We build service robots to order, about ten a year, each for a single customer such as a clinic, a library or a showroom. Staff there carry small boxes between rooms all day. They need a self-balancing two-wheeled robot that lifts and carries one box, passes people in a corridor and takes little room when idle.

The boxes exist: 430 mm wide, 300 long and 360 high, on two runners with a tunnel 330 wide and 90 high between them. We will set the rack height to suit the robot. Floors are indoor, dry and smooth. People walk close by, so a flat hand must be able to stop the robot, and it must not fall over when power fails. Two people lift it into a van. One technician services it with hand tools.

We have a small machine shop and an assembly bench. Local firms cast, mould, cut, bend, print, weld and coat for us, and trade houses supply drives and electronics.

| Need | Target or limit |
|---|---|
| Volume | 10 a year |
| Payload | 10 kg, centred in the box |
| Carrying face, level | 700 to 900 mm above floor |
| Height and width, idle | 800 and 520 mm at most |
| Depth, idle and parked | 500 mm at most |
| Mass without box | 40 kg at most |
| Speed, empty / loaded | at least 1.2 / 0.7 m/s |
| Loaded stop on the level | within 0.5 m |
| Ramp, driving and parked | 1 in 12 |
| Parked without power | stable to 10° of tilt |
| Supply and running time | 36 V, 4 hours |
| Bought parts and outside work | €15,000 a robot at most, no tooling that ten a year cannot repay |

---

**1. What the box asks of the robot**

The carrier must reach through the whole tunnel. With the box's middle 420 mm ahead of the hinge, its far edge lies at 420 + 150 = 570 mm, so the carrier's tip is at 589. It is 162 wide in a tunnel of 330, which leaves 84 mm a side for steering error.

Ten kilograms at 420 mm give 10 × 9.81 × 0.42 = 41 N m at the hinge. The carrier's own weight adds about 7 N m by estimate, so the shoulder must hold 48 N m. The mass budget is 30 kg, or 40 kg with a box.

**2. One hinge at the top**

A fixed fork would reach 589 mm ahead of the axle and break the 500 mm depth limit by itself. A mast with a folding fork fits, but needs one drive to lift and another to fold. A single crosswise hinge does both: the carrier hangs in a channel of the front when folded, and swings up through 120°. The price is that the box tilts as it rises: 50 mm of lift at 420 mm takes 7°.

The hinge sits 577 mm above the axle, which is 80 above the floor. The carrying face lies 130 above the hinge, so it is 787 mm up when level.

**3. Balancing with the load in front**

The body leans back until the common centre of mass is over the wheels. I estimate 17.5° with 10 kg and the carrier level. A rear bumper meets the floor at 25°, and the remainder is the reserve for braking. The battery could lie on the floor tray, but 3.3 kg low down hardly counters the load. It stands upright instead, centred 320 mm above the axle, where leaning moves it back.

**4. The shoulder**

A motor below, with a belt to a 100 mm pulley, would pull 48 / 0.05 = 960 N and stretch between motor and load. A hollow strain wave reducer on the hinge line avoids that, and its own bearing carries the right arm.

- Need 48 N m; the reducer is rated 67 and peaks at 157.
- The motor gives 1.4 N m × 100 = 140 N m before losses, so the reducer sets the rating.
- The spring-applied brake holds 1 N m × 100 = 100 N m.
- The left arm turns on a floating 6005 bearing beside an absolute encoder.
- Solid stops lie 0.2° and 4° past the ends of travel. At 44 mm radius they take 157 / 0.044 = 3.6 kN.

Two 8 mm arms of 7075 carry the box. Near the root each is 28.7 mm deep. Half of 98 N at 375 mm gives 18.4 N m, and over 8 × 28.7² / 6 = 1,098 mm³ that is 17 MPa before holes. With the whole load and the carrier's 7 N m on one arm, and the stress tripled at a hole, it is 120, below 7075's fatigue strength of about 160.

**5. Wheels without gears**

A balancing body reverses its wheel torque constantly, and gear play would show as a tremble. Each wheel is therefore a direct-drive hub motor.

- Need on the ramp: 40 × 9.81 × 0.083 = 33 N.
- Two motors at 5 N m on an 80 mm radius give 125 N, and 300 N at their 12 N m peak.
- At 180 rpm the 160 mm tyre runs at 1.5 m/s.
- The axle is 16 mm C45 with a 9 mm bore for the leads. Half the weight, 196 N, acts 36.5 mm outside its seat: 7.2 N m over 362 mm³ is 20 MPa. At the clamp's edge the flat leaves about 297 mm³, so it is 25 there. Tripled by the notch and doubled by a bump, that makes 150, below C45's yield of about 300.

**6. Standing without power**

Locking the wheels leaves a base that is one line wide, so the body falls. A rear stand alone holds the empty robot. But parked at 7° of lean the hinge is only 70 mm behind the axle, and a box put on then acts 350 mm ahead. The body's centre would have to lie 10 × 350 / 30 = 117 mm back to hold it, and it cannot.

So two T-shaped legs slide out at 35°, one to the front and one to the rear. Parked, their rollers stand 206 mm ahead of the axle and 143 behind it.

- Easing the loaded body over asks an estimated 240 N; each ball screw actuator peaks at 300 N.
- Its 0.5 N m brake on a lead of 8 mm holds 2π × 0.5 / 0.008 = 393 N.
- A capacitor buffer gives ½ × 2.5 × (24² − 18²) = 315 J, so the legs work when the main supply is gone. The robot sets off only with a full buffer.
- Each roller is pressed between fibre linings and should drag with 35 N. Four give up to 140 N, of which the floor should pass at least 110. The ramp asks 33 N, or 36 if the robot comes out at 34 kg.

**7. A frame that can be built in layers**

Two 8 mm aluminium uprights, a 6 mm tray and two 40 × 15 cross members form a box. Dowels, and a spigot on each shoulder housing, place the wheel seats and the housings, so neither is set by hand. Battery and camera hang in front of the cross members; the electronics plate is behind them.

**8. A skin for ten a year**

Moulds for covers of this size would not be repaid at ten a year. The body's large surfaces are 2.5 mm ABS sheet, cut flat and bent hot over simple forms. Shapes that do not unfold, such as caps, skirts and handle, are printed in PA12. The skirt is split and the bumper's ends belong to the skirt, so that they fit the printer.

**9. Power, stop and leads**

The 36 V, 10 Ah pack holds 360 Wh, which allows 90 W on average for four hours. The stop button's head stands 5 mm proud of the left shoulder and latches after 4, so a flat hand latches it. Its well is painted yellow, as ISO 13850 asks; in the black of the shoulder the button would be harder to find. It sets the carrier's brake at once. The wheels have 1.4 s to stop before the contactor opens, and then the legs park the robot.

Wheel leads pass through the hollow axles, and the box sensor's lead through the idler shaft. Each light strip's lead has a loop and a plug, so its side spine comes off.

**Making**

- Turned: axles, stator cups, rims, wheel covers, rings, housings, shafts, encoder bracket.
- Laser-cut plate, then bored, drilled or milled: uprights, tray, arms, stand legs, electronics plate, axle clamps. The brake plate is cut and ground.
- Sawn bar, milled to length: cross members, bridge, ties.
- Milled: axle seats, end stops, nut brackets; carrier cover and spines from ABS.
- Cut and bent metal: battery straps, camera bracket.
- Cut and hot-bent ABS: body covers, channel liner, under panel.
- Printed PA12: caps, handle, skirts, bumper, shoulder covers, drum, root cover, stop button's well, rear sensor's bush, cover ribs, stand frame.
- Cut flat by laser: windows, diffusers, wheel caps, grip strips, battery pads.
- Placed and soldered: power and control boards.
- Bought: motors, reducer, brakes, bearings, encoders, actuators, servo drives, battery, computer, sensors, tyres.

**Assembly and service**

1. Screw the axle seats and low electrics to the tray, then the bench-built stand unit.
2. Add the right upright and cross members.
3. Fit the carrier with its drive and idler as one unit, and close the frame with the left upright.
4. Fit skirts and bumper, then slide in each wheel and clamp it with four M6 screws.
5. Add electronics plate, camera, battery and handle.
6. Cover the carrier, then fit shoulder covers, rings, front and rear.
7. Put on the side spines last. Magnets hold them, and the cover screws are behind them.

**Check against the brief**

| Target | Verdict |
|---|---|
| 10 a year | Met: no piece needs a mould |
| 10 kg payload | Shoulder met on paper, 48 N m level and about 55 at the worst angle, of 67; balance to be tested |
| Face 700 to 900 mm | Met: 787 upright, 760 at 17.5° of lean |
| Height, width | Met: about 720 of 800, and 469 of 520 over the stop button |
| Parked depth 500 mm | Met: 424, from front rollers to the leaning top |
| Mass 40 kg | Budget 30 kg, though the pieces add up to about 34; to be weighed |
| Speed | 1.5 m/s empty at rated wheel speed, 0.8 set for loaded travel; to be tested |
| Loaded stop 0.5 m | Estimate 0.3 m; to be tested |
| Ramp 1 in 12 | Thrust and parking drag suffice on paper, but loaded it may drive there only with its front uphill; to be tested |
| Stays up when power fails | Legs and buffer provided; to be tested, loaded and moving |
| Stable to 10° | Estimate 13° with the load centred in the box; to be tested |
| 36 V, 4 hours | Voltage met; time to be tested |
| €15,000 | Not costed; sheet and printed covers and bought actuators serve it, but quotes must be gathered and summed before release |
| One technician, hand tools | Screws take hex keys; access to be tried on the first robot |

Weak spots, and what must still change:

- Facing down the ramp, a loaded robot with its carrier level has at most 25 − 17.5 − 4.8 = 2.7° left above the floor. It must therefore go down backwards, which the computer is to enforce from a map of the ramps; that function has still to be programmed. In the bumper, the rear range sensor would then point 17.5 − 4.8 = 12.7° into the ramp and meet the ground after 0.16 m. So it sits in the rear cover, 80 mm above the axle, in a printed bush that turns it up by 12.7°, and looks along the ramp. How fast the robot may back down on this single sensor is to be tested, and so is whether it sees low things behind the empty robot, when it looks about 10° up.
- A box placed further out uses up the braking reserve. Before driving off, the robot checks the lean at which it balances, and puts the box back if that is more than the braking tests allow.
- The folded carrier covers the depth camera, so only the range sensors see ahead then, and a depth view for passing people is missed. The camera must move out of the channel, behind a window in a front cover; its place and bracket there have to be worked out, and whether it still finds the box's tunnel from there is to be tested.
- The one handle is at the top of the rear; the second person who lifts has none, so the lift by two people is missed. A grip must be bolted to the frame on each side of the carrier, low in the front covers and above the range sensors; their place clear of the wheels and the moved camera has to be worked out.

The model that follows has neither the moved camera nor the two grips, and I won't release the robot without them.

design.py (build123d, millimetres) builds the pieces and their assembly, and ends with product, the parts list, where each made piece names the folder of its shop programs. Its other words: bodies: what moves as one, the first standing still; joins: how the copies of a body hold; joints: a tree, each at 0 in the pose drawn; holds_by: the pair that keeps a setting, or hand, or load; loose: taken away before the rest moves; stops: copies that meet at the end of a range; couples: gears, screws, belts and cables; rolls: how it runs on the floor; cables: drawn only; order: each copy with the way it comes from, and how far; show: about six seconds of the product at work; along: threaded on before the wire is fixed; carries: the load of its use; yearly: how many are made in a year; spec: the ratings, loads, sizes and flows of such a product; drives: what moves each axis; tools: tool points with their payload; balances: it walks, flies, swims or balances; unit: two parts of one bought reducer or screw. Part 1 of 5:

FILE: design.py
"""A self-balancing two-wheeled robot that lifts and carries a box on one folding carrier."""

import math
from functools import cache

from build123d import *


# Body pieces are drawn about the middle of the axle: x to the robot's left, y to the rear, z up.
# Round pieces and side plates are drawn with z along their axis, measured from the robot's middle plane (their "station").
# Carrier pieces are drawn level about the pivot: the tip toward -y, the carrying face up.

WHEEL_R = 80
PIVOT = 577
LEAN = 3  # the body leans back
LEAN_MAX = 25  # the bumper's underside meets the floor
RAISE, RAISE_MAX = 85, 120  # the carrier's angle from hanging

# Skin
SKIN = 2.5
HALF_DEPTH = 130
CORNER_X, CORNER_Y, CORNER_R = 217, 113, 18
FACET = 7.5  # degrees by which the outer thirds of front and rear turn back
CREASE_R = 60
SIDE_X, SIDE_Y = 222, 31  # the covers' edges beside the spine
CHANNEL = 82.5  # half width
TOP_Z, TOP_SLOPE = 585, 1 / 3  # the top is a shallow V that falls toward the barrel
CAP_T, CAP_LIP, CAP_R = 3, 18, 2.5  # a printed cap tops each bent cover, with a joint at the edge
HEM_Z, HEM_CORNER_Z, HEM_SIDE_Z = 16, 23, 84
BARREL_R, BARREL_GAP, DRUM_GAP = 60, 0.5, 1.5
LINER = [(-100, HEM_Z), (-100, 270), (-66, 305), (-66, 530), (-40, 523.5)]
LINER_R = [20, 20, 2.5]
WINDOW = [(14, 53), (24, 53), (44, 90), (44, 144), (14, 144)]
PANE_W, PANE_H, PANE_T, PANE_X, PANE_Z = 40, 102, 2, 29, 98
HANDLE_HALF, HANDLE_Z, GRIP_HALF = 82, 554, 70
GRIP = [(134, 560), (104, 576), (104, 604), (118, 608), (123, 597), (134, 597)]
HANDLE_FOOT_HALF, HANDLE_FOOT_T, HANDLE_LEG_X, HANDLE_LEG_T, SLEEVE_D = 60, 12, 34, 10, 10
WASHER_D, WASHER_T = 18, 1.6  # ISO 7093, M6
SWITCH_AT, BUTTON_HOLE = (114, 588), 12.2  # the power button in the left wall of the handle's pocket, the charging socket in its back
RELEASE_AT, RELEASE_WELL_D, RELEASE_WELL_DEPTH = (140, 78), 22, 11  # the brake's release button is sunk in the top behind the barrel, away from the grip
SPINE_HALF, SPINE_T = 30.5, 10
BAR_W, BAR_T, BAR_Z0, BAR_Z1 = 19, 3, 94, 513
LED_GROOVE_W, LED_GROOVE_DEPTH, LED_GROOVE_Z = 13, 7, 101
NOTCH_W, NOTCH_Z, HOOK_H, HOOK_DEPTH = 40, 91, 8, 5  # two fingertips hook behind the spine's lower edge
SPINE_POSTS, LED_LEAD_Z, LED_SOCKET_Z = [(y, z) for y in (-19, 19) for z in (160, 440)], 400, 300
POST_L, POT_D, POT_H, POT_STUD, STRIKE_T = 40, 16, 5, 7, 1  # pot magnets on posts hold the spine and locate it
RIB_Z, RIB_H, RIB_T, RIB_SCREW_Y = (115, 495), 24, 4, 21
SKIRT_INSET, SKIRT_WALL = 3, 2.5
SKIRT_FLOOR, SKIRT_FLAT, SKIRT_EDGE, SKIRT_TOP = -46, 85, -36, 30
ARCH_R = 82
POCKET_Y, POCKET_Z = -102, -14  # where the carrier's tip stows
SKIRT_SCREWS = [(55, -76), (150, -76), (12, 78), (150, 78)]
BUMPER_PROUD, BUMPER_LEDGE, BUMPER_LOW = 10, 4, -34  # also of the two ledges at the front
LEDGE_END, LEDGE_R = 205, 9  # bumper and ledges run out to the corners, and blend into them
BUMPER_HALF, BUMPER_JOINT = 189, 0.3  # the bumper's two ends are printed with the skirt, to fit the printer
BUMPER_SCREW_X, BUMPER_SCREW_Z = 140, 11
TONGUE_X, TONGUE_Z, TONGUE_W, TONGUE_H, TONGUE_END, TONGUE_BOLT_Y = 73, -9, 32, 24, 50, 84  # two tongues lead the bumper's load over the rear stand to the tray
RANGE_X, RANGE_Z, RANGE_FACE_D, RANGE_FACE_T, RANGE_D, RANGE_L = 125, -14, 14, 2, 11, 22  # range sensors, flush and black
RANGE_REAR_Z, RANGE_TILT, RANGE_SINK, RANGE_BUSH_D, RANGE_BUSH_L = 80, 12.7, 1.6, 20, 10  # the rear one looks along the ramp when the loaded robot backs down
RING_D, RING_FACE_D, RING_BORE, RING_IN, RING_OUT = 126, 110, 86, 222.5, 232
RING_SPIGOT_L, RING_SPIGOT_BORE, RING_SCREW_S, RING_SCREW_ANGLES = 13.5, 104, 214, (200, 340)
FACE_T = 2
WELL_MOUTH, WELL_D, WELL_DEPTH = 76, 66, 22  # 20 of room round the stop button's head, which stays proud when it has latched

# Carrier
CARRIER_HALF, CARRIER_WALL, CARRIER_SKIN, CARRIER_EDGE_R = 81, 4, 5, 2
FACE_Z = HALF_DEPTH
COVER_END, TIP = -562, -589
BLOCK_Y, BLOCK_Z, BLOCK_SLOPE = -36, 94, 1 / 4  # where the root block meets the underside
BLOCK_END_Z = 36  # its face and cheeks end bluntly beside the drum, not in a feather edge
TIP_Z = 111  # the underside at the cover's end
NOSE_HALF, NOSE_Z = 72, (113, 124)  # the tip's end face
STRIP_W, STRIP_T, STRIP_ROOT, STRIP_TIP, STRIP_SLANT = 21, 3, -131, -420, 13
REBATE_DEPTH = 2.5  # the strips stand proud, so that the box lies on rubber
PANEL_T = 2
DRUM_WALL, DRUM_OPEN = 2.5, (70, 144)  # the arms leave between these angles

# The box that it carries
BOX_W, BOX_L, BOX_H, BOX_WALL, TUNNEL_W, TUNNEL_H = 430, 300, 360, 3, 330, 90
BOX_X, BOX_Y = 50, -420

# Frame
UPRIGHT_IN, UPRIGHT_T = 164, 8
UPRIGHT_OUT = UPRIGHT_IN + UPRIGHT_T
UPRIGHT_FOOT, UPRIGHT_KNEE, UPRIGHT_HEAD_R = 70, 60, 56
UPRIGHT_WINDOWS, UPRIGHT_WINDOW_W = [(30, 90), (205, 285), (315, 425)], 76
LEAD_HOLE_Z, LEAD_HOLE_D = 500, 18
TRAY_Z, TRAY_T, TRAY_FRONT, TRAY_REAR = -30, 6, -88, 98
TRAY_WINDOW_X, TRAY_WINDOW_W, TRAY_WINDOW_L = 87, 62, 84
MEMBER_Z, MEMBER_H, MEMBER_T, MEMBER_PITCH = (170, 470), 40, 15, 20
SEAT_IN, SEAT_HALF, SEAT_TOP = 124, 50, 5
SEAT_SCREWS = [(u, v) for u in (-40, 40) for v in (-4, -21)]
SEAT_DOWELS = [(-22, -24), (22, -24)]
TRAY_SCREWS = [(-40, 133), (40, 133), (0, 144)]  # across, station
CLAMP_T, CLAMP_W, CLAMP_L = 12, 44, 38
CLAMP_SCREWS = [(u, s) for u in (-14, 14) for s in (134, 154)]

# Two stands, which slide out on a slant under the front and the rear
# Their pieces are drawn about the axis of the stowed rollers: x across, y up the slide, z out of the leg's upper face.
STAND_SLOPE, STAND_X, PARK_LEAN = 35, 24, 7  # each leg lies that far beside the middle, so that the two cross
STAND_AT, STAND_STROKE = {"front": (106.5, -30), "rear": (111, -22.5)}, {"front": 135, "rear": 70}  # the stowed rollers' reach and height
LEG_W, LEG_T, LEG_TAIL, LEG_PLAY, LEG_SEAT_DEPTH, LEG_SCREW_PITCH = 30, 12, 55, 0.25, 1, 10
FOOT_HALF, FOOT_W, FOOT_GAP = 84, 16, 1
ROLLER_D, ROLLER_W, LINING_T = 24, 15, 0.8
ROLLER_PIN, ROLLER_THREAD, ROLLER_NECK, ROLLER_HEAD = (8, 20), 11, (4.58, 2.6), (13, 5.5)  # shoulder screw ISO 7379, M6
ROLLER_WASHER, DISC, DISCS = (8.4, 16, 1.6), (8.2, 16, 0.4, 0.9), 3  # ISO 7089, M8; disc springs DIN 2093 C: bore, diameter, thickness, free height
GUIDE_FLOOR, GUIDE_LIP, COLLAR_Y, COLLAR_TOP, MOTOR_WALL_T, GUSSET_L, GUSSET_T = 5, 4, (24, 48), 16, 10, 45, 4
SILL_Y, SILL_W, SILL_H, SILL_SCREW_X = 63, 20, 16, (-44, 0, 44)
CHEEK_T, CHEEK_STRUT, CHEEK_HEAD, CHEEK_SCREW_X, PEDESTAL_OUT = 8, 15, 18, 60, 87
SPINDLE_Z, SPINDLE_D, SPINDLE_LEAD, SPINDLE_OVER = 34, 8, 8, 8
ACTUATOR_W, ACTUATOR_L, ACTUATOR_PITCH, ACTUATOR_PILOT = 46, 78, 31, 32
NUT_D, NUT_L, NUT_FLANGE_D, NUT_FLANGE_T, NUT_FLATS, NUT_PCD = 18, 20, 31, 4, 20, 25
NUT_BRACKET_W, NUT_BRACKET_H, NUT_BRACKET_T, NUT_BRACKET_NECK = 32, 13, 12, 20
BUFFER_W, BUFFER_L, BUFFER_H, BUFFER_HOLES = 84, 46, 32, [(0, -28), (0, 28)]

# Wheel
WHEEL_MID, TYRE_W, TYRE_EDGE_R = 200.5, 45, 9
RIM_D, RIM_BORE, RIM_W, RIM_PCD, RIM_SCREWS = 128, 112, 39, 120, 6
RIM_IN, RIM_OUT = WHEEL_MID - RIM_W / 2, WHEEL_MID + RIM_W / 2
SIDE_COVER_D, SIDE_COVER_T, SIDE_COVER_CHAMFER, SIDE_SPIGOT, BOSS_D = 134, 4, 0.4, 2, 48
WHEEL_BEARING = (17, 40, 12)  # 6203
INNER_BEARING_S, OUTER_BEARING_S = 180, 209
SEAL = (17, 30, 5)
WAVE_BORE, WAVE_D, WAVE_T, WAVE_H, WAVE_GAP = 17.2, 24, 0.25, 0.9, 0.7  # 1.7 high when free
AXLE_D, AXLE_BORE, AXLE_IN, AXLE_FLAT, AXLE_FLAT_END, AXLE_CONE = 16, 9, 120, 6, 163, 1.8
AXLE_OUT = OUTER_BEARING_S + WHEEL_BEARING[2]
AXLE_COLLAR_D, AXLE_FLANGE_D, AXLE_FLANGE_S, CUP_WEB_S, CUP_WEB_T, CUP_PCD = 23, 44, 199, 204, 4, 34
AXLE_PORT_S, AXLE_PORT_W, AXLE_PORT_L = 194.5, 8, 6  # slot of the motor's leads
HUB_STATOR_D, HUB_STATOR_BORE, HUB_STACK, HUB_COILS, HUB_SLOTS, HUB_POLES, HUB_GAP = 100, 62, 24, 4, 27, 30, 0.5
WHEEL_RING_D, WHEEL_CAP_D, WHEEL_RING_BORE, WHEEL_RING_OUT, WHEEL_RING_PCD = 128, 104, 80, 231, 92
MAGNET_D, MAGNET_T, MAGNET_CHAMFER, CHIP_D, CHIP_T, CHIP_GAP = 6, 3, 0.3, 16, 2.5, 1.5

# Carrier drive and idler
HOUSING_D, HOUSING_PCD, HOUSING_SCREWS, HOUSING_DOWEL_ANGLE, SPIGOT_D, SPIGOT_L = 112, 98, 6, 30, 70, 4
SPIGOT_END = UPRIGHT_IN + SPIGOT_L
REDUCER_S = 92  # its flange's seat; the sizes below are those of a size 25 hollow strain wave unit
REDUCER_D, REDUCER_FLANGE, REDUCER_PCD, REDUCER_SCREWS, REDUCER_BODY, REDUCER_DEPTH = 115, 9, 102, 12, 90, 27.5
OUTPUT_D, OUTPUT_H, OUTPUT_PCD, OUTPUT_SCREWS = 76, 21, 57, 12
PILOT_D, PILOT_DEPTH, PILOT_BORE = 40, 3, 36.5  # the output's H7 recess, and the ring in it
INPUT_D, INPUT_H, INPUT_PCD, INPUT_SHAFT, INPUT_BORE, RATIO = 42, 33.5, 35.5, 35, 29, 100
INPUT_S = REDUCER_S + INPUT_H
MOTOR_S, MOTOR_WALL_S = 130, 156
LEAD_WINDOW_W, LEAD_WINDOW_S, LEAD_WINDOW_R = 32, 150, 32
TAIL_BEARING, TAIL_BEARING_S = (12, 24, 6), 159  # 6901
BRAKE_D, BRAKE_L, BRAKE_PCD, BRAKE_BORE, BRAKE_PLATE_T = 56, 29, 48, 8, 2
BRAKE_S = SPIGOT_END + BRAKE_PLATE_T
KEY_W, KEY_L, KEY_DEPTH = 2, 8, 1.2
SHAFT_END = 200
IDLER_FACE, IDLER_DISC_D, IDLER_WAIST_D, IDLER_BORE, IDLER_PORT_S, IDLER_PORT_D = 95, 108, 62, 42, 132, 12
IDLER_BEARING, IDLER_BEARING_S = (25, 47, 12), 97  # 6005
IDLER_FLANGE_D, IDLER_FLANGE_T, IDLER_SEAT_D, IDLER_SHAFT_BORE, IDLER_END = 68, 7, 30, 14, 114
ANGLE_RING_D, ANGLE_RING_W, ANGLE_RELIEF_D, ANGLE_RELIEF_DEPTH = 48, 10, 52, 1  # the absolute encoder's rim, and its room in the housing's face
READER_GAP, READER_SETBACK, READER_PITCH, READER_SLOT = 0.2, 17, 28, 2  # the reader's standard foot: two M3 slots, in which its air gap is set from the bearing's seat
STOP_R, STOP_W, STOP_H, STOP_SPAN, STOP_PITCH, STOP_SINK = 44, 17, 23, 50, 28, 6.5  # span, and pitch of its dowels, in degrees
LUG_D, LUG_L, LUG_ANGLE = 12, 16, 60
STOP_OVER = (0.2, 4)  # degrees past each end of the range, before any cover meets
SHOULDER_IN, SHOULDER_WALL = 82, 2
FOOT_ANGLE = 90  # the first of the shoulder cover's three feet

# Carrier frame
ARM_OUT, ARM_T, ARM_HUB_R, ARM_BORE, ARM_END = REDUCER_S - OUTPUT_H, 8, 54, 42, -552
ARM_IN = ARM_OUT - ARM_T
ARM_TOP = FACE_Z - CARRIER_SKIN
BRIDGE_Y, BRIDGE_Z, BRIDGE_W, BRIDGE_H = -6.5, 111, 60, 20
BRIDGE_SCREW_Y, BRIDGE_DOWEL_Y, BRIDGE_DOWEL = (-7.5, 22.5), (-22.5, 7.5), (8, 18)  # two dowels pass the torque from arm to arm
TIE_Y, TIE_Z, TIE_W, TIE_T, TIE_PITCH, TIE_SCREW_X, TIP_SCREW_X = (-110, -300, -535), 119, 30, 8, 16, 45, 25
PANEL_SCREWS = (-70, -260, -480)
ROOT_SCREW = (-3, 100)
DRUM_SCREW_R, DRUM_SCREW_ANGLES = 46, (200, 280, 0)
SENSOR_X, SENSOR_Y, SENSOR_LEAD_Z = 25, -390, 111

# Electrics; places on the plate are seen from the rear, to the robot's right and up
PLATE_HALF, PLATE_T, PLATE_NOTCH = 150, 5, (116, 36)  # the notch passes over the front stand's motor
PLATE_Y = MEMBER_T / 2 + PLATE_T
PLATE_SCREW_X, HANDLE_SCREW_X = (-135, -70, 70, 135), (-49, -19, 19, 49)
DRIVE_AT, DRIVE_HOLES = [(-98, 248), (98, 248), (98, 385)], [(0, -50), (0, 50)]
COMPUTER_AT, COMPUTER_HOLES = (-98, 402), [(x, y) for x in (-44, 44) for y in (-36, 36)]
CONVERTER_AT, CONVERTER_HOLES = (-98, 330), [(-41, 0), (41, 0)]
FAN_AT, FAN_SIZE, FAN_T, FAN_HOLES = (0, 413), 60, 15, [(x, y) for x in (-25, 25) for y in (-25, 25)]
BOARD_W, BOARD_H, BOARD_T, BOARD_LIFT = 100, 80, 1.6, 8
POWER_AT, CONTROL_AT, BOARD_HOLES = (0, 238), (0, 332), [(x, y) for x in (-45, 45) for y in (-35, 35)]
CONTROL_PLUGS = {"stop": (-29, 32), "release": (-14, 32), "fan": (-1, 32), "box": (13, 32), "brake": (28, 32),
                 "left imu": (-30, -32), "contactor": (-15, -32), "link": (-1, -32), "can": (13, -32), "right imu": (29, -32),
                 "computer": (-43, 16), "supply": (-44, 1), "left light": (-43, -14), "right light": (43, -14), "button": (43, -3), "remote": (43, 21),
                 "front stand": (-3, -24), "rear stand": (7, -24), "buffer": (28, -2)}
POWER_PLUGS = {"supply": (-25, -29), "resistor": (27, -29), "left": (-28, 12), "right": (28, 12), "carrier": (0, 12), "link": (-1, 33)}
DRIVE_PLUGS = {"can in": (-27, 30), "can out": (-10, 30), "encoder": (9, 30), "angle": (27, 30), "supply": (-22, -28), "hall": (0, -28), "motor": (22, -28)}
COMPUTER_PLUGS = {"supply": (-24, -26), "serial": (24, -26), "camera": (0, -26), "display": (24, 26),
                  "left range": (-24, 26), "rear range": (-8, 26), "right range": (8, 26)}
CONVERTER_PLUGS = {"in": (-22, -9), "remote": (-22, 9), "computer": (0, 0), "control": (22, 0)}
BATTERY_PLUGS = {"main": (1, 200), "return": (1, 225), "logic": (1, 300), "charge": (-1, 430)}  # side of the pack, height
DRIVE_H, COMPUTER_H, CONVERTER_H, CONTACTOR_H, PLUG_H, FLANGE_T = 26, 34, 20, 48, 8, 3
BATTERY_W, BATTERY_H, BATTERY_T, BATTERY_WAIST = 230, 280, 40, 4  # a flat pack, upright in front of the cross members
STRAP_X, STRAP_W, STRAP_T, STRAP_FOOT, STRAP_PITCH, PAD_T, PAD_L = 95, 32, 2, 24, 18, 2, 220
IMU_AT, IMU_HOLES = [(-108, -66), (108, -66)], [(-15, 0), (15, 0)]
CONTACTOR_AT, RESISTOR_AT, TRAY_UNIT_HOLES = (116, 69), (-116, 69), [(-23, 0), (23, 0)]
CAMERA_Y, CAMERA_Z, CAMERA_PITCH, BRACKET_W, BRACKET_T, BRACKET_KNEE = -67, 120, 45, 64, 2, 156

# Frameless motor of the carrier
MOTOR_OD = 85  # stator's outer diameter
MOTOR_STACK = 13  # length of the lamination stack
MOTOR_LEN = 24.0  # stator's length over both end windings
MOTOR_GAP_D = 63  # stator's inner diameter
MOTOR_GAP = 0.6  # air gap between rotor and stator
MOTOR_BORE = 51  # rotor's bore
MOTOR_RIM = 2.2  # bare rim on the stack's end faces, outside the windings
MOTOR_SLOTS = 18  # stator slots
MOTOR_POLES = 20  # rotor poles
MOTOR_HALL = 3  # Hall sensors, hung from a board over the upper windings down to the rotor's magnets; 0 if none
MOTOR_BOARD = 2.5  # height that the sensor board adds at +z
MOTOR_WIRE = 2  # phase lead's outer diameter

# Stop button
ESTOP_D = 16  # threaded body in the hole
ESTOP_TAB_W, ESTOP_TAB_R = 1.6, 9.5  # tab against turning
ESTOP_COLLAR = 20  # collar diameter
ESTOP_COLLAR_H = 5  # collar height
ESTOP_HEAD = 30  # mushroom head diameter
ESTOP_HEAD_H = 14  # head height
ESTOP_RISE = 27  # head's top above the panel, without a key
ESTOP_TRAVEL = 4  # travel to the latch
ESTOP_KEY_D = 0  # lock barrel in the head, 0 for twist release
ESTOP_PANEL = 2  # panel thickness that it is drawn for
ESTOP_MAX_PANEL = 3.5  # thickest panel
ESTOP_NUT = 20  # fixing ring diameter
ESTOP_NUT_H = 4  # fixing ring height
ESTOP_DEEP = 28  # depth behind the panel's front, without solder tabs
ESTOP_BLOCK_W = 8.8  # width of one contact block
ESTOP_BLOCK_L = 17.8  # length of the contact blocks
ESTOP_BLOCKS = 2  # contact blocks side by side
ESTOP_SCREW = 0  # head of a terminal screw, turned from behind (0: solder tabs)
ESTOP_TERM_W = 2.8  # solder tab's width (0: screw terminals)
ESTOP_TERM_T = 0.5  # solder tab's thickness
ESTOP_TERM_L = 6  # solder tab's length

# ISO metric threads: pitch, tap drill, clearance hole; heads: diameter, height, key
THREAD = {3: (0.5, 2.5, 3.4), 4: (0.7, 3.3, 4.5), 5: (0.8, 4.2, 5.5), 6: (1, 5, 6.6), 8: (1.25, 6.8, 9)}
CAP_HEAD = {3: (5.5, 3, 2.5), 4: (7, 4, 3), 5: (8.5, 5, 4), 6: (10, 6, 5), 8: (13, 8, 6)}
BUTTON_HEAD = {3: (5.7, 1.65, 2), 4: (7.6, 2.2, 2.5), 5: (9.5, 2.75, 3), 6: (10.5, 3.3, 4)}
SUNK_HEAD = {3: (6.72, 1.86, 2), 4: (8.96, 2.48, 2.5), 6: (13.44, 3.72, 4)}
PRESS, BEARING_PRESS = 0.02, 0.015  # holes that grip an m6 pin, or a turning outer ring (N7), are so much smaller
SEAT_OVER, SEAT_UNDER = 0.005, 0.01  # shafts that turn are k5 in their bearings; the axles stand still, and are g6
DOWEL = (6, 16)
DOWEL_SLIP = 0.03  # the piece that goes over pressed dowels is reamed so much larger, which takes up the scatter of their distance
INSERT_L = {3: 4, 4: 6, 6: 12}

UP, DOWN = (0, 0, 1), (0, 0, -1)
SIDES = (1, -1)  # left, right


# ---------------------------------------------------------------- Sketch and feature helpers


def polar(r, angle):
    return (r * math.cos(math.radians(angle)), r * math.sin(math.radians(angle)))


def bolt_circle(pcd, count, start=0):
    return [polar(pcd / 2, start + k * 360 / count) for k in range(count)]


def shifted(points, by):
    return [(x + by[0], y + by[1]) for x, y in points]


def turn_at(a, b, c):
    """The unit ways into and out of corner b, and the angle turned there, positive to the right."""
    into, out = (Vector(b) - Vector(a)).normalized(), (Vector(c) - Vector(b)).normalized()
    return into, out, math.atan2(-into.cross(out).Z, into.dot(out))


def outline(corners):
    """A flat face within corners (x, y) or (x, y, radius)."""
    runs = []
    for k, corner in enumerate(corners):
        at, r = Vector(corner[:2]), corner[2] if len(corner) > 2 else 0
        into, out, angle = turn_at(corners[k - 1][:2], corner[:2], corners[(k + 1) % len(corners)][:2])
        leg = r * math.tan(abs(angle) / 2)
        runs.append((at - into * leg, at + (out - into).normalized() * r * (1 / math.cos(angle / 2) - 1), at + out * leg) if leg else (at,))
    edges = []
    for before, run in zip([runs[-1], *runs], runs):
        edges.append(Edge.make_line(before[-1], run[0]))
        if len(run) == 3:
            edges.append(Edge.make_three_point_arc(*run))
    face = Face(Wire(edges))
    return face if face.normal_at().Z > 0 else -face


def prism(corners, start, end, plane=Plane.XY):
    """An outline drawn on a plane, extruded from start to end along its normal."""
    face = outline(corners) if isinstance(corners, list) else corners
    return Solid.extrude(plane.offset(start) * face.faces()[0], plane.z_dir * (end - start))


def block(x0, x1, y0, y1, z0, z1, r=0):
    return prism([(x0, y0, r), (x1, y0, r), (x1, y1, r), (x0, y1, r)], z0, z1)


def rod(d, start, end, at=(0, 0), plane=Plane.XY):
    return Solid.make_cylinder(d / 2, end - start, Plane(plane.from_local_coords((*at, start)), plane.x_dir, plane.z_dir))


def turned(profile):
    """A solid of revolution about z from corners (diameter, z) or (diameter, z, radius)."""
    return Solid.revolve(Plane.XZ * outline([(d / 2, *rest) for d, *rest in profile]), 360, Axis.Z)


def ring(bore, d, start, end):
    return turned([(bore, start), (d, start), (d, end), (bore, end)])


def hexagon(across, start, end):
    return prism([polar(across / math.sqrt(3), 60 * k) for k in range(6)], start, end)


def on_z(points, z):
    return [(x, y, z) for x, y in points]


def drilled(points, way, d, depth, sink=0, ream=False):
    """Plain holes from points on a face; sink: for a countersunk screw of that size."""
    return [dict(at=p, way=way, d=d, depth=depth, sink=SUNK_HEAD[sink][0] if sink else 0, ream=ream, tap=0) for p in points]


def cleared(points, way, m, depth, sunk=False):
    return drilled(points, way, THREAD[m][2], depth, m if sunk else 0)


def tapped(points, way, m, depth):
    """Threads of that depth, in holes drilled three pitches further."""
    pitch, core, _ = THREAD[m]
    return [dict(at=p, way=way, d=core, depth=depth + 3 * pitch, sink=0, ream=False, tap=m, thread=depth) for p in points]


def hole_solid(h):
    """The room that a hole takes, with its thread, countersink and drill point."""
    steps = [(h["tap"], 0), (h["tap"], h["thread"]), (h["d"], h["thread"])] if h["tap"] else [(h["d"], 0)]
    if h["sink"]:
        steps = [(h["sink"], 0), (h["d"], (h["sink"] - h["d"]) / 2)]
    point = h["d"] / 2 / math.tan(math.radians(59))
    return Plane(h["at"], z_dir=h["way"]) * turned([(0, -0.5), (steps[0][0], -0.5), *steps, (h["d"], h["depth"]), (0, h["depth"] + point)])


def cut_holes(holes):
    for h in holes:
        add(hole_solid(h), mode=Mode.SUBTRACT)


class Fold:
    """A sheet folded along a path of corners in the xy plane, with its material to the right of the path.
    In the blank, x runs along the path and y is the piece's z."""

    def __init__(self, path, radii, t, k=0.5):
        self.t, self.k, self.flats, self.bends = t, k, [], []
        start, w = Vector(path[0]), 0
        for a, b, c, r in zip(path, path[1:], [*path[2:], None], [*radii, 0]):
            into, out, angle = turn_at(a, b, c) if c else ((Vector(b) - Vector(a)).normalized(), None, 0)
            right, reach = Vector(into.Y, -into.X), r + t * (angle > 0)
            leg = reach * math.tan(abs(angle) / 2)
            length = (Vector(b) - start).length - leg
            self.flats.append((Plane(start - into * w, into, right), w, w + length))
            w += length
            if c:
                allowance = abs(angle) * (r + k * t)
                self.bends.append((Vector(b) - into * leg + right * math.copysign(reach, angle), r, math.degrees(angle), w, w + allowance))
                start, w = Vector(b) + out * leg, w + allowance
        self.length = w

    def along(self, flat, point):
        """Where a point of that flat lies in the blank."""
        return self.flats[flat][0].to_local_coords(Vector(point)).X

    def point(self, flat, w):
        return self.flats[flat][0].from_local_coords((w, 0, 0))

    def solid(self, blank):
        strip = lambda w0, w1: (blank & outline([(w0, -999), (w1, -999), (w1, 999), (w0, 999)])).faces()
        parts = [Solid.extrude(plane * face, plane.z_dir * self.t) for plane, w0, w1 in self.flats for face in strip(w0, w1)]
        for (plane, *_), (centre, _, angle, w0, w1) in zip(self.flats, self.bends):
            for face in strip(w0, w1):
                low, high = face.bounding_box().min.Y, face.bounding_box().max.Y
                section = Face(Wire.make_polygon([plane.from_local_coords((w0, y, z)) for y, z in ((low, 0), (high, 0), (high, self.t), (low, self.t))]))
                parts.append(Solid.revolve(section, abs(angle), Axis(centre, DOWN if angle > 0 else UP)))
        return parts[0].fuse(*parts[1:]).clean()


# ---------------------------------------------------------------- Skin


def facet_y(x, inset=0):
    return CORNER_Y + (CORNER_X - x) * math.tan(math.radians(FACET)) - inset / math.cos(math.radians(FACET))


def side_x(y, inset=0):
    lean = math.atan2(SIDE_X - CORNER_X, CORNER_Y - SIDE_Y)
    return SIDE_X - (y - SIDE_Y) * math.tan(lean) - inset / math.cos(lean)


def corner(inset=0):
    """Where side and facet meet, that far inside the skin, with its radius."""
    y = CORNER_Y
    for _ in range(8):
        y = facet_y(side_x(y, inset), inset)
    return (side_x(y, inset), y, CORNER_R - inset)


def crease(inset=0):
    return (CORNER_X - (HALF_DEPTH - inset - facet_y(CORNER_X, inset)) / math.tan(math.radians(FACET)), HALF_DEPTH - inset, CREASE_R - inset)


def quarter(inset=0, start=0):
    """The rear left quarter of the plan, from y = start on the side to the middle of the rear."""
    return [(side_x(start, inset), start), corner(inset), crease(inset), (0, HALF_DEPTH - inset)]


def flipped(corners, x=1, y=1):
    return [(x * c[0], y * c[1], *c[2:]) for c in corners]


def top_z(y, below=0):
    return TOP_Z + abs(y) * TOP_SLOPE - below


def barrel(gap=BARREL_GAP):
    """The room of the black barrel across the top."""
    return rod(2 * (BARREL_R + gap), -RING_OUT, RING_OUT, (0, PIVOT), Plane.YZ)


FRONT_FOLD = Fold([(SIDE_X, -SIDE_Y), (CORNER_X, -CORNER_Y), (CHANNEL, -facet_y(CHANNEL)), (CHANNEL, -SIDE_Y)], [CORNER_R - SKIN, SKIN], SKIN)
REAR_HALF_PATH = [(SIDE_X, SIDE_Y), (CORNER_X, CORNER_Y), crease()[:2]]
REAR_FOLD = Fold(flipped(REAR_HALF_PATH, x=-1) + REAR_HALF_PATH[::-1], [r - SKIN for r in (CORNER_R, CREASE_R, CREASE_R, CORNER_R)], SKIN)
LINER_FOLD = Fold(LINER, LINER_R, SKIN)


def cover_edges(fold):
    """The lower and upper edge of a cover's blank from the spine to the end of its second bend, and where the barrel's middle lies."""
    (*_, a0, a1), (*_, b0, b1) = fold.bends[:2]
    at_corner, at_middle = top_z(fold.point(0, a0).Y, CAP_T), top_z(HALF_DEPTH - 2 * SKIN, CAP_T)
    lower = [(0, HEM_SIDE_Z), (a0, HEM_CORNER_Z), (a1, HEM_CORNER_Z), (b0, HEM_Z)]
    upper = [(0, top_z(SIDE_Y, CAP_T)), (a0, at_corner), (a1, at_corner), (b0, at_middle), (b1, at_middle)]
    return lower, upper, -SIDE_Y


@cache
def front_blank():
    lower, upper, axis = cover_edges(FRONT_FOLD)
    wall = lambda y: FRONT_FOLD.along(2, (CHANNEL, y))
    (low_y, _), (_, ramp_z0), (high_y, ramp_z1), (_, liner_z), _ = LINER
    lap = 2 * SKIN + 1  # the channel's wall reaches this far behind the liner's face
    back = [(wall(low_y + lap), HEM_Z), (wall(low_y + lap), ramp_z0 - lap / 2), (wall(high_y + lap), ramp_z1 - lap / 2), (wall(high_y + lap), liner_z - 20),
        (wall(-SIDE_Y), liner_z - 20), (wall(-SIDE_Y), top_z(SIDE_Y, CAP_T))]
    with BuildSketch() as blank:
        add(outline(lower + back + upper[::-1]))
        with Locations((axis, PIVOT), (wall(0), PIVOT)):
            Circle(BARREL_R + BARREL_GAP, mode=Mode.SUBTRACT)
    return blank.sketch


def other_half(half, length):
    """The other half of a symmetric blank."""
    return [(length - c[0], *c[1:]) for c in half[::-1]]


@cache
def rear_blank():
    lower, upper, axis = cover_edges(REAR_FOLD)
    notch = REAR_FOLD.length / 2 - HANDLE_HALF - 1
    half = [(notch, HANDLE_Z - 1, 3), (notch, upper[-1][1]), *upper[-2::-1], *lower]
    with BuildSketch() as blank:
        add(outline(half + other_half(half, REAR_FOLD.length)))
        with Locations((REAR_FOLD.length / 2, RANGE_REAR_Z)):
            Circle(RANGE_BUSH_D / 2 + 0.1, mode=Mode.SUBTRACT)
        with Locations((axis, PIVOT), (REAR_FOLD.length - axis, PIVOT)):
            Circle(BARREL_R + BARREL_GAP, mode=Mode.SUBTRACT)
    return blank.sketch


@cache
def liner_blank():
    with BuildSketch() as blank:
        Rectangle(LINER_FOLD.length, 2 * CHANNEL, align=(Align.MIN, Align.CENTER))
        for side in SIDES:
            add(outline([(z - HEM_Z, side * x, 2) for x, z in WINDOW]), mode=Mode.SUBTRACT)
    return blank.sketch


@cache
def make_left_front_cover():
    with BuildPart() as cover:
        add(FRONT_FOLD.solid(front_blank()))
    return cover.part


def other_hand(piece):
    with BuildPart() as hand:
        add(piece)
        mirror(about=Plane.YZ, mode=Mode.REPLACE)
    return hand.part


def make_right_front_cover():
    return other_hand(make_left_front_cover())


@cache
def make_rear_cover():
    with BuildPart() as cover:
        add(REAR_FOLD.solid(rear_blank()))
    return cover.part


def make_liner():
    with BuildPart() as liner:
        add(LINER_FOLD.solid(liner_blank()))
    return liner.part


def make_window():
    with BuildPart() as pane:
        with BuildSketch():
            RectangleRounded(PANE_W, PANE_H, 3)
        extrude(amount=PANE_T)
    return pane.part


def top_cap(plan, room, way, cover):
    """The sloping top of a cover, with a lip that is bonded inside it; way is -1 at the front and 1 at the rear."""
    slab = lambda below, above: prism([(way * y, top_z(y, dz)) for y, dz in ((10, below), (150, below), (150, above), (10, above))], 0, RING_OUT, Plane.YZ)
    with BuildPart() as cap:
        add(prism(flipped(plan, y=way), PIVOT - 20, PIVOT + 70))
        add(slab(CAP_LIP, 0), mode=Mode.INTERSECT)
        rim = cap.faces().sort_by(Axis((0, 0, 0), (0, -way * TOP_SLOPE, 1)))[-1].edges()
        fillet([e for e in rim if abs(e.center().Y) > SIDE_Y + 1 and (way < 0 or e.center().X > HANDLE_HALF + 1.1)], CAP_R)
        add(prism(flipped(room, y=way), PIVOT - 20, PIVOT + 70) & slab(CAP_LIP + 5, CAP_T), mode=Mode.SUBTRACT)
        add(barrel(), mode=Mode.SUBTRACT)
        add(cover, mode=Mode.SUBTRACT)
    return cap.part


@cache
def make_left_front_cap():
    lip = 2 * SKIN
    plan = [(SIDE_X, SIDE_Y), corner(), (CHANNEL, facet_y(CHANNEL), 2 * SKIN), (CHANNEL, SIDE_Y)]
    room = [(side_x(0, lip), 0), corner(lip), (CHANNEL + lip, facet_y(CHANNEL + lip, lip), 2), (CHANNEL + lip, 0)]
    return top_cap(plan, room, -1, make_left_front_cover())


@cache
def rear_cap():
    plan = [(SIDE_X, SIDE_Y), corner(), crease(), (HANDLE_HALF + 1, HALF_DEPTH), (HANDLE_HALF + 1, SIDE_Y)]
    return top_cap(plan, [*quarter(2 * SKIN), (0, 0)], 1, make_rear_cover())


RELEASE_FLOOR = top_z(RELEASE_AT[1], RELEASE_WELL_DEPTH)


def make_left_rear_cap():
    """Its well guards the brake's release button: only a fingertip that is put into it gets there."""
    plain, back, above = rear_cap(), RELEASE_FLOOR - SKIN, top_z(HALF_DEPTH)
    with BuildPart() as cap:
        add(rod(RELEASE_WELL_D + 2 * SKIN, back, above, RELEASE_AT))
        split(bisect_by=Plane((0, 0, top_z(0, 1)), z_dir=(0, TOP_SLOPE, -1)))
        add(plain)
        add(rod(RELEASE_WELL_D, RELEASE_FLOOR, above, RELEASE_AT), mode=Mode.SUBTRACT)
        add(rod(BUTTON_HOLE, back, above, RELEASE_AT), mode=Mode.SUBTRACT)
    return cap.part


def make_right_front_cap():
    return other_hand(make_left_front_cap())


def make_right_rear_cap():
    return other_hand(rear_cap())


def make_cover_rib():
    """Bonded into a cover's corner; its foot is screwed to the upright through the gap of the spine."""
    edge = lambda inset: [(side_x(SIDE_Y + 1, inset), SIDE_Y + 1), corner(inset), (UPRIGHT_OUT, facet_y(UPRIGHT_OUT, inset))]
    with BuildPart() as rib:
        add(prism(edge(SKIN) + edge(SKIN + RIB_T)[::-1], -RIB_H / 2, RIB_H / 2))
        add(prism([*edge(SKIN + 1), (UPRIGHT_OUT, SIDE_Y + 1)], -RIB_T / 2, RIB_T / 2))
        add(block(UPRIGHT_OUT, UPRIGHT_OUT + RIB_T, RIB_SCREW_Y - 9, UPRIGHT_HEAD_R, -RIB_H / 2, RIB_H / 2))
        add(block(UPRIGHT_OUT + 10, UPRIGHT_OUT + 30, SIDE_Y + 14, CORNER_Y - 16, -RIB_H, RIB_H, 6), mode=Mode.SUBTRACT)
        add(rod(THREAD[4][2], UPRIGHT_IN, SIDE_X, (RIB_SCREW_Y, 0), Plane.YZ), mode=Mode.SUBTRACT)
    return rib.part


def make_handle():
    wall, foot_z = 3, MEMBER_Z[1]
    foot_y = PLATE_Y + HANDLE_FOOT_T
    skin = [(HALF_DEPTH, HANDLE_Z), (HALF_DEPTH, top_z(HALF_DEPTH), CAP_R), (40, top_z(40)), (40, top_z(40, wall)),
        (HALF_DEPTH - wall, top_z(HALF_DEPTH - wall, wall)), (HALF_DEPTH - wall, HANDLE_Z)]
    back = GRIP[1][0] - 5
    cup = [(HALF_DEPTH - 1, HANDLE_Z + 1), (HALF_DEPTH - 1, top_z(HALF_DEPTH - 1, 2)), (back, top_z(back, 2)), (back, GRIP[1][1] - 2)]
    leg = [(PLATE_Y, foot_z - 18), (foot_y + 8, foot_z - 18), (HALF_DEPTH - 6, HANDLE_Z + 6), (back + 1, GRIP[2][1] + 2), (PLATE_Y, foot_z + 18)]
    with BuildPart() as handle:
        add(prism(skin, -HANDLE_HALF, HANDLE_HALF, Plane.YZ))
        add(prism([(-HANDLE_HALF, HANDLE_Z, 2), (HANDLE_HALF, HANDLE_Z, 2), (HANDLE_HALF, 650), (-HANDLE_HALF, 650)], -150, 0, Plane.XZ), mode=Mode.INTERSECT)
        add(prism(cup, -GRIP_HALF - SKIN, GRIP_HALF + SKIN, Plane.YZ))
        for side in SIDES:  # two legs take the robot's weight to the frame, each between two screws
            add(prism(leg, side * HANDLE_LEG_X - HANDLE_LEG_T / 2, side * HANDLE_LEG_X + HANDLE_LEG_T / 2, Plane.YZ))
        add(block(-HANDLE_FOOT_HALF, HANDLE_FOOT_HALF, PLATE_Y, foot_y, foot_z - 18, foot_z + 18))
        add(prism([(*c, 2) if 0 < k < 5 else c for k, c in enumerate(GRIP)], -GRIP_HALF, GRIP_HALF, Plane.YZ), mode=Mode.SUBTRACT)
        add(barrel(DRUM_GAP), mode=Mode.SUBTRACT)
        add(rod(BUTTON_HOLE, 0, HANDLE_HALF, SWITCH_AT, Plane.YZ), mode=Mode.SUBTRACT)  # power button
        for d, y in ((8.2, GRIP[1][0]), (19, GRIP[1][0] - SKIN)):  # charging socket and its nut
            add(rod(d, -y, -back, (0, SWITCH_AT[1]), Plane.XZ), mode=Mode.SUBTRACT)
        cut_holes(drilled([(x, foot_y, foot_z) for x in HANDLE_SCREW_X], (0, -1, 0), SLEEVE_D + 0.2, HANDLE_FOOT_T + 1))
    return handle.part


SPINE_IN, LED_FLOOR = SIDE_X - SPINE_T, SIDE_X - LED_GROOVE_DEPTH
STRIKE_S, STRIKE_SEAT_D = UPRIGHT_OUT + POST_L + POT_H, POT_D + 0.6
SPINE_HOLES = drilled([(0, LED_LEAD_Z, SPINE_IN)], UP, 6, 4)


def finger_room(top):
    return outline([(-NOTCH_W / 2, ARCH_R - 10, 6), (NOTCH_W / 2, ARCH_R - 10, 6), (NOTCH_W / 2, top, 6), (-NOTCH_W / 2, top, 6)])


def spine_outline():
    with BuildSketch() as spine:
        Rectangle(2 * SPINE_HALF, PIVOT, align=(Align.CENTER, Align.MIN))
        Circle(ARCH_R + SKIRT_WALL + 0.5, mode=Mode.SUBTRACT)
        add(finger_room(NOTCH_Z), mode=Mode.SUBTRACT)
        with Locations((0, PIVOT)):
            Circle(RING_D / 2 + BARREL_GAP, mode=Mode.SUBTRACT)
    return spine.sketch


def bar_groove(width, start):
    return outline([(-width / 2, start, 2.5), (width / 2, start, 2.5), (width / 2, PIVOT), (-width / 2, PIVOT)])


SPINE_GROOVES = [(bar_groove(BAR_W + 0.2, BAR_Z0 - 0.1), BAR_T), (bar_groove(LED_GROOVE_W, LED_GROOVE_Z), LED_GROOVE_DEPTH)]


def make_spine():
    """Pulls off by its lower edge with 20 N, and so opens the way to the light's plug and the covers' screws."""
    with BuildPart() as spine:
        add(prism(spine_outline(), SPINE_IN, SIDE_X))
        for groove, depth in SPINE_GROOVES:
            add(prism(groove, SIDE_X - depth, SIDE_X), mode=Mode.SUBTRACT)
        for at in SPINE_POSTS:
            add(rod(STRIKE_SEAT_D, SPINE_IN, STRIKE_S + STRIKE_T, at), mode=Mode.SUBTRACT)
        add(prism(finger_room(NOTCH_Z + HOOK_H), SPINE_IN, SPINE_IN + HOOK_DEPTH), mode=Mode.SUBTRACT)
        cut_holes(SPINE_HOLES)
    return spine.part


def make_diffuser():
    with BuildPart() as diffuser:
        add(block(-BAR_W / 2, BAR_W / 2, BAR_Z0, BAR_Z1, SIDE_X - BAR_T, SIDE_X, 2.5))
    return diffuser.part


def facet_frame(x, z, inset, way=1):
    """On a facet, that far inside the skin, with z outward; way is -1 at the front and 1 at the rear."""
    out = Vector(math.copysign(math.sin(math.radians(FACET)), x), way * math.cos(math.radians(FACET)), 0)
    return Plane(Vector(x, way * facet_y(abs(x)), z) - out * inset, z_dir=out)


def bumper_screw_frame(side, inset):
    return facet_frame(side * BUMPER_SCREW_X, BUMPER_SCREW_Z, inset)


RANGE_FRAMES = {"left": facet_frame(RANGE_X, RANGE_Z, -BUMPER_PROUD, -1), "right": facet_frame(-RANGE_X, RANGE_Z, -BUMPER_PROUD, -1),
    "rear": Plane((0, HALF_DEPTH - RANGE_SINK, RANGE_REAR_Z), z_dir=(0, *polar(1, RANGE_TILT)))}
TONGUE_BOLTS, TONGUE_TOP = [(side * TONGUE_X, TONGUE_BOLT_Y) for side in SIDES], TONGUE_Z + TONGUE_H


def range_seat(name):
    return [rod(RANGE_FACE_D + 0.3, -RANGE_FACE_T, 4, plane=RANGE_FRAMES[name]), rod(RANGE_D + 0.3, -RANGE_L, 0, plane=RANGE_FRAMES[name])]


def make_range_bush():
    """Bonded into the rear cover from inside; its slanting bore turns the rear range sensor up."""
    at = (0, RANGE_REAR_Z)
    with BuildPart() as bush:
        add(rod(RANGE_BUSH_D, -HALF_DEPTH, RANGE_BUSH_L - HALF_DEPTH, at, Plane.XZ))
        add(rod(RANGE_BUSH_D + 8, SKIN - HALF_DEPTH, 2 * SKIN - HALF_DEPTH, at, Plane.XZ))
        add(range_seat("rear"), mode=Mode.SUBTRACT)
    return bush.part


LEAN_FLOOR = Plane((0, *polar(WHEEL_R, LEAN_MAX - 90)), z_dir=(0, *polar(1, LEAN_MAX + 90)))  # the floor, when the bumper meets it
STAND_FRAMES = {name: Rot(0, 0, turn) * Pos(0, -reach, z) * Rot(STAND_SLOPE, 0, 0) for (name, (reach, z)), turn in zip(STAND_AT.items(), (0, 180))}


def ledge(start, way):
    """The bumper's band on a facet, from x = start to the corner; way is -1 at the front and 1 at the rear."""
    edge = lambda inset: [(x, way * facet_y(x, inset)) for x in (start, LEDGE_END)]
    face, back = edge(-BUMPER_PROUD), edge(SKIRT_INSET + 2)
    with BuildPart() as band:
        add(prism(face + back[::-1], BUMPER_LOW, BUMPER_LEDGE))
        outward = Axis((0, 0, 0), facet_frame(LEDGE_END, 0, 0, way).z_dir)
        chamfer(band.faces().sort_by(Axis.Z)[-1].edges().sort_by(outward)[-1], BUMPER_PROUD)
        if way < 0:
            fillet(band.faces().sort_by(Axis.Z)[0].edges().sort_by(outward)[-1], 4)
        else:
            split(bisect_by=LEAN_FLOOR)
        add(prism([face[0], (*face[1], LEDGE_R), *back[::-1]], BUMPER_LOW, BUMPER_LEDGE), mode=Mode.INTERSECT)
    return band.part


def stand_way(name):
    """The room that a stand's foot and rollers sweep on their way out, and that the skirt needs to pass over them from the side"""
    r, half, out = ROLLER_D / 2 + FOOT_GAP, LEG_T / 2 + FOOT_GAP, -STAND_STROKE[name]
    end = FOOT_HALF + ROLLER_PIN[1] + ROLLER_HEAD[1] + FOOT_GAP
    rooms = [block(-end, end, out, FOOT_W / 2 + FOOT_GAP, -half, half), rod(2 * r, -end, end, plane=Plane.YZ),
        *[block(side * (FOOT_HALF - FOOT_GAP), side * end, out, 0, -r, r) for side in SIDES]]
    return [STAND_FRAMES[name] * room for room in rooms]

@cache
def make_left_skirt():  # in two halves, to fit the printer
    def tub(inset, lift):
        plan, reach = quarter(inset, SIDE_Y) + flipped(quarter(inset, SIDE_Y), y=-1)[::-1], HALF_DEPTH + 5
        half = lambda edge: [(SKIRT_FLAT, SKIRT_FLOOR + lift, 60), (reach, edge + lift), (reach, SKIRT_TOP + lift), (CORNER_Y - 6, SKIRT_TOP + lift),
            (SIDE_Y, HEM_SIDE_Z + 12 + lift)]
        rear_edge = SKIRT_FLOOR + (reach - SKIRT_FLAT) * math.tan(math.radians(LEAN_MAX))  # it stays 2.4 above the bumper's underside
        return prism(plan, SKIRT_FLOOR - 1, 110) & prism(half(rear_edge) + flipped(half(SKIRT_EDGE), x=-1)[::-1], -1, RING_OUT, Plane.YZ)

    outer, well_in, under_liner = tub(SKIRT_INSET, 0), UPRIGHT_OUT + 0.5, HEM_Z - 0.5
    ledges = [ledge(CHANNEL, -1), ledge(BUMPER_HALF + BUMPER_JOINT, 1)]
    fender = [(x, facet_y(x, SKIRT_INSET + SKIRT_WALL)) for x in (LEDGE_END, well_in + 2)]
    behind_wheel = [(well_in + 2, 0), (RING_OUT, 0), (RING_OUT, HALF_DEPTH), (LEDGE_END, HALF_DEPTH), *fender]
    with BuildPart() as skirt:
        add(outer)
        add(tub(SKIRT_INSET + SKIRT_WALL, SKIRT_WALL), mode=Mode.SUBTRACT)
        add(block(SPINE_IN - 5, RING_OUT, -SIDE_Y - 1, SIDE_Y + 1, 0, 120), mode=Mode.SUBTRACT)
        add(outer & rod(2 * (ARCH_R + SKIRT_WALL), well_in, RING_OUT, plane=Plane.YZ))  # wheel well
        add(outer & block(well_in, RING_OUT, 0, HALF_DEPTH, SKIRT_FLOOR, HEM_CORNER_Z))
        add(rod(2 * ARCH_R, well_in + 2, RING_OUT, plane=Plane.YZ), mode=Mode.SUBTRACT)
        add(prism(behind_wheel, SKIRT_FLOOR - 1, HEM_CORNER_Z - SKIRT_WALL), mode=Mode.SUBTRACT)  # its rear half is open to the side, and ends at a fender
        add(block(SPINE_IN - 5, RING_OUT, -NOTCH_W / 2, NOTCH_W / 2, 0, 120), mode=Mode.SUBTRACT)  # way of the fingers to the spine
        add(rod(BOSS_D + 4, UPRIGHT_IN, RING_OUT, plane=Plane.YZ), mode=Mode.SUBTRACT)
        add(outer & block(0, CHANNEL + SKIRT_WALL, -HALF_DEPTH, POCKET_Y + SKIRT_WALL, POCKET_Z - SKIRT_WALL, under_liner))
        add(block(-1, CHANNEL, -HALF_DEPTH, POCKET_Y, POCKET_Z, SKIRT_TOP), mode=Mode.SUBTRACT)
        add(block(-1, CHANNEL + 2 * SKIN + 1, -HALF_DEPTH, -SKIRT_FLAT, under_liner, 120), mode=Mode.SUBTRACT)
        add(ledges)
        add(range_seat("left"), mode=Mode.SUBTRACT)
        add(block(TONGUE_X - TONGUE_W / 2 - 0.5, TONGUE_X + TONGUE_W / 2 + 0.5, TRAY_REAR, HALF_DEPTH, TONGUE_Z - 0.5, TONGUE_TOP + 0.5), mode=Mode.SUBTRACT)
        for room in stand_way("front") + stand_way("rear"):
            add(room, mode=Mode.SUBTRACT)
        for at in SKIRT_SCREWS:
            add(outer & rod(14, SKIRT_FLOOR + 1.5, TRAY_Z - TRAY_T, at))
            add(rod(9, SKIRT_FLOOR - 1, TRAY_Z - TRAY_T - 4, at), mode=Mode.SUBTRACT)
            add(rod(THREAD[4][2], SKIRT_FLOOR, TRAY_Z, at), mode=Mode.SUBTRACT)
        for k in range(7):  # air inlets
            add(block(20 + 14 * k, 24 + 14 * k, -45, 45, SKIRT_FLOOR - 1, SKIRT_FLOOR + 4, 1.9), mode=Mode.SUBTRACT)
        add(rod(11, -8, -1, plane=bumper_screw_frame(1, SKIRT_INSET)))
        add(rod(5, -11, 1, plane=bumper_screw_frame(1, SKIRT_INSET)), mode=Mode.SUBTRACT)
    return skirt.part


def make_right_skirt():
    return other_hand(make_left_skirt())


def make_bumper():
    """Ends the backward lean, and is bolted to the tray through the pedestals of the stands' frame."""

    def band(inset):
        edge = lambda d: [(BUMPER_HALF, facet_y(BUMPER_HALF, d)), crease(d), *flipped([crease(d), (BUMPER_HALF, facet_y(BUMPER_HALF, d))], x=-1)]
        return outline(edge(inset) + edge(SKIRT_INSET)[::-1])

    with BuildPart() as bumper:
        add(prism(band(-BUMPER_PROUD), BUMPER_LOW, BUMPER_LEDGE))
        top = bumper.faces().sort_by(Axis.Z)[-1]
        chamfer([e for e in top.edges() if e.center().Y > facet_y(max(abs(e.center().X), crease()[0]), -BUMPER_PROUD + 1)], BUMPER_PROUD)
        add(prism(band(0.5), BUMPER_LEDGE, HEM_Z - 0.5))
        for side in SIDES:
            x0, x1, root = side * TONGUE_X - TONGUE_W / 2, side * TONGUE_X + TONGUE_W / 2, HALF_DEPTH - SKIRT_INSET / 2
            add(prism([(x0, TONGUE_END, 4), (x1, TONGUE_END, 4), (x1, root), (x0, root)], TONGUE_Z, TONGUE_TOP))
            add(rod(THREAD[4][2], -5, 1, plane=bumper_screw_frame(side, 0)), mode=Mode.SUBTRACT)
        split(bisect_by=LEAN_FLOOR)
        for room in stand_way("rear"):
            add(room, mode=Mode.SUBTRACT)
        cut_holes(cleared(on_z(TONGUE_BOLTS, TONGUE_TOP), DOWN, 6, TONGUE_H + 1))
    return bumper.part


RING_START, RING_SPIGOT_D = RING_IN - RING_SPIGOT_L, 2 * (BARREL_R - SHOULDER_WALL) - 0.4


def ring_screw_frame(angle, r=BARREL_R):
    """On the barrel, under the covers, with z outward."""
    return Plane((*polar(r, angle), RING_SCREW_S), z_dir=(*polar(1, angle), 0))


def ring_holes(kind, r, depth):
    return [h for frame in (ring_screw_frame(angle, r) for angle in RING_SCREW_ANGLES) for h in kind([tuple(frame.origin)], tuple(-frame.z_dir), 3, depth)]


def make_shoulder_cover():
    bore = 2 * (BARREL_R - SHOULDER_WALL)
    with BuildPart() as cover:
        add(ring(bore, 2 * BARREL_R, SHOULDER_IN, RING_IN))
        add(block(-70, 70, -70, -10, 0, UPRIGHT_OUT + 0.5), mode=Mode.SUBTRACT)  # the upright passes here
        add(block(-12, 12, -70, 0, 0, UPRIGHT_OUT + 34), mode=Mode.SUBTRACT)  # way of the leads
        for angle in range(FOOT_ANGLE, FOOT_ANGLE + 360, 120):
            add(block(HOUSING_PCD / 2 - 5.5, bore / 2 + 1, -6, 6, UPRIGHT_OUT, UPRIGHT_OUT + 4, 1).rotate(Axis.Z, angle))
            add(rod(THREAD[4][2], UPRIGHT_OUT, UPRIGHT_OUT + 4, polar(HOUSING_PCD / 2, angle)), mode=Mode.SUBTRACT)
        cut_holes(ring_holes(cleared, BARREL_R, 3))
    return cover.part


RING_FLOOR = RING_OUT - FACE_T
TOP_RING_OUTSIDE = [(RING_SPIGOT_D - 1.6, RING_START), (RING_SPIGOT_D, RING_START + 0.8), (RING_SPIGOT_D, RING_IN), (RING_D, RING_IN), (RING_D, RING_IN + 3),
    (RING_FACE_D + 2, RING_OUT)]
TOP_RING_INSIDE = [(RING_SPIGOT_BORE, RING_START), (RING_SPIGOT_BORE, RING_IN), (RING_BORE, RING_IN), (RING_BORE, RING_FLOOR), (RING_FACE_D, RING_FLOOR),
    (RING_FACE_D, RING_OUT)]
TOP_RING_HOLES = ring_holes(tapped, RING_SPIGOT_D / 2, 7.5)


def lathe_piece(outside, inside, holes=()):
    """A turned piece from its outer and inner profile, both listed with z rising."""
    with BuildPart() as piece:
        add(turned(outside + inside[::-1]))
        cut_holes(holes)
    return piece.part


def make_top_ring():
    return lathe_piece(TOP_RING_OUTSIDE, TOP_RING_INSIDE, TOP_RING_HOLES)


WELL_FLOOR = RING_OUT - WELL_DEPTH


def make_stop_well():
    """The left face: a flat hand latches the stop button before it meets the ring, and fingers fit round the head to twist it free."""
    back, hole = WELL_FLOOR - FACE_T, 16.2  # panel hole of a 16 mm button, with its keyway
    with BuildPart() as well:
        add(turned([(hole, back), (WELL_D + 2 * FACE_T, back, 5), (WELL_MOUTH + 2 * FACE_T, RING_FLOOR), (RING_FACE_D - 0.4, RING_FLOOR),
            (RING_FACE_D - 0.4, RING_OUT), (WELL_MOUTH, RING_OUT, 2), (WELL_D, WELL_FLOOR, 3), (hole, WELL_FLOOR)]))
        add(block(-ESTOP_TAB_W / 2 - 0.1, ESTOP_TAB_W / 2 + 0.1, 0, ESTOP_TAB_R + 0.3, back, WELL_FLOOR), mode=Mode.SUBTRACT)
    return well.part


# ---------------------------------------------------------------- Carrier skin

TAPER = (TIP_Z - BLOCK_Z) / (BLOCK_Y - COVER_END)
CARRIER_IN = CARRIER_HALF - CARRIER_WALL


def under_z(y, above=0):
    """The tapering underside."""
    return BLOCK_Z + (BLOCK_Y - y) * TAPER + above * math.hypot(1, TAPER)


def root_y(z, inside=0):
    """The root's end, which lies in the body's sloping top when the carrier is stowed."""
    return TOP_Z - PIVOT + z * TOP_SLOPE - inside * math.hypot(1, TOP_SLOPE)


def block_y(z, inside=0):
    """The root block's face toward the tip."""
    return BLOCK_Y - (BLOCK_Z - z) * BLOCK_SLOPE + inside * math.hypot(1, BLOCK_SLOPE)


SEAM_Z = (under_z(0) - (TOP_Z - PIVOT) * TAPER) / (1 + TOP_SLOPE * TAPER)  # where underside and root end meet
COVER_SIDE = [(COVER_END, FACE_Z), (COVER_END, TIP_Z), (root_y(SEAM_Z), SEAM_Z), (root_y(FACE_Z), FACE_Z)]
COVER_ROOM = [(-CARRIER_IN, COVER_END - 20), (CARRIER_IN, COVER_END - 20), (CARRIER_IN, root_y(SEAM_Z, 3), 7), (-CARRIER_IN, root_y(SEAM_Z, 3), 7)]
COVER_BOSSES, COVER_BOSS_D, COVER_INSERT_DEPTH = [(side * TIE_SCREW_X, y) for y in TIE_Y for side in SIDES], 14, 5.5
TIE_TOP = TIE_Z + TIE_T / 2


def strip_outline(grow=0, beyond=0):
    inner, outer, slant = CARRIER_HALF - STRIP_W - grow, CARRIER_HALF + beyond, STRIP_SLANT * beyond / STRIP_W
    half = (STRIP_ROOT - STRIP_TIP) / 2 + grow
    return [(outer, -half - slant), (outer, half + slant), (inner, half - STRIP_SLANT, 3.5), (inner, STRIP_SLANT - half, 3.5)]


STRIP_Y, STRIP_TOP = (STRIP_ROOT + STRIP_TIP) / 2, FACE_Z - REBATE_DEPTH + STRIP_T
STRIP_REBATES = [[(side * x, y + STRIP_Y, *r) for x, y, *r in strip_outline(0.15, 10)] for side in SIDES]
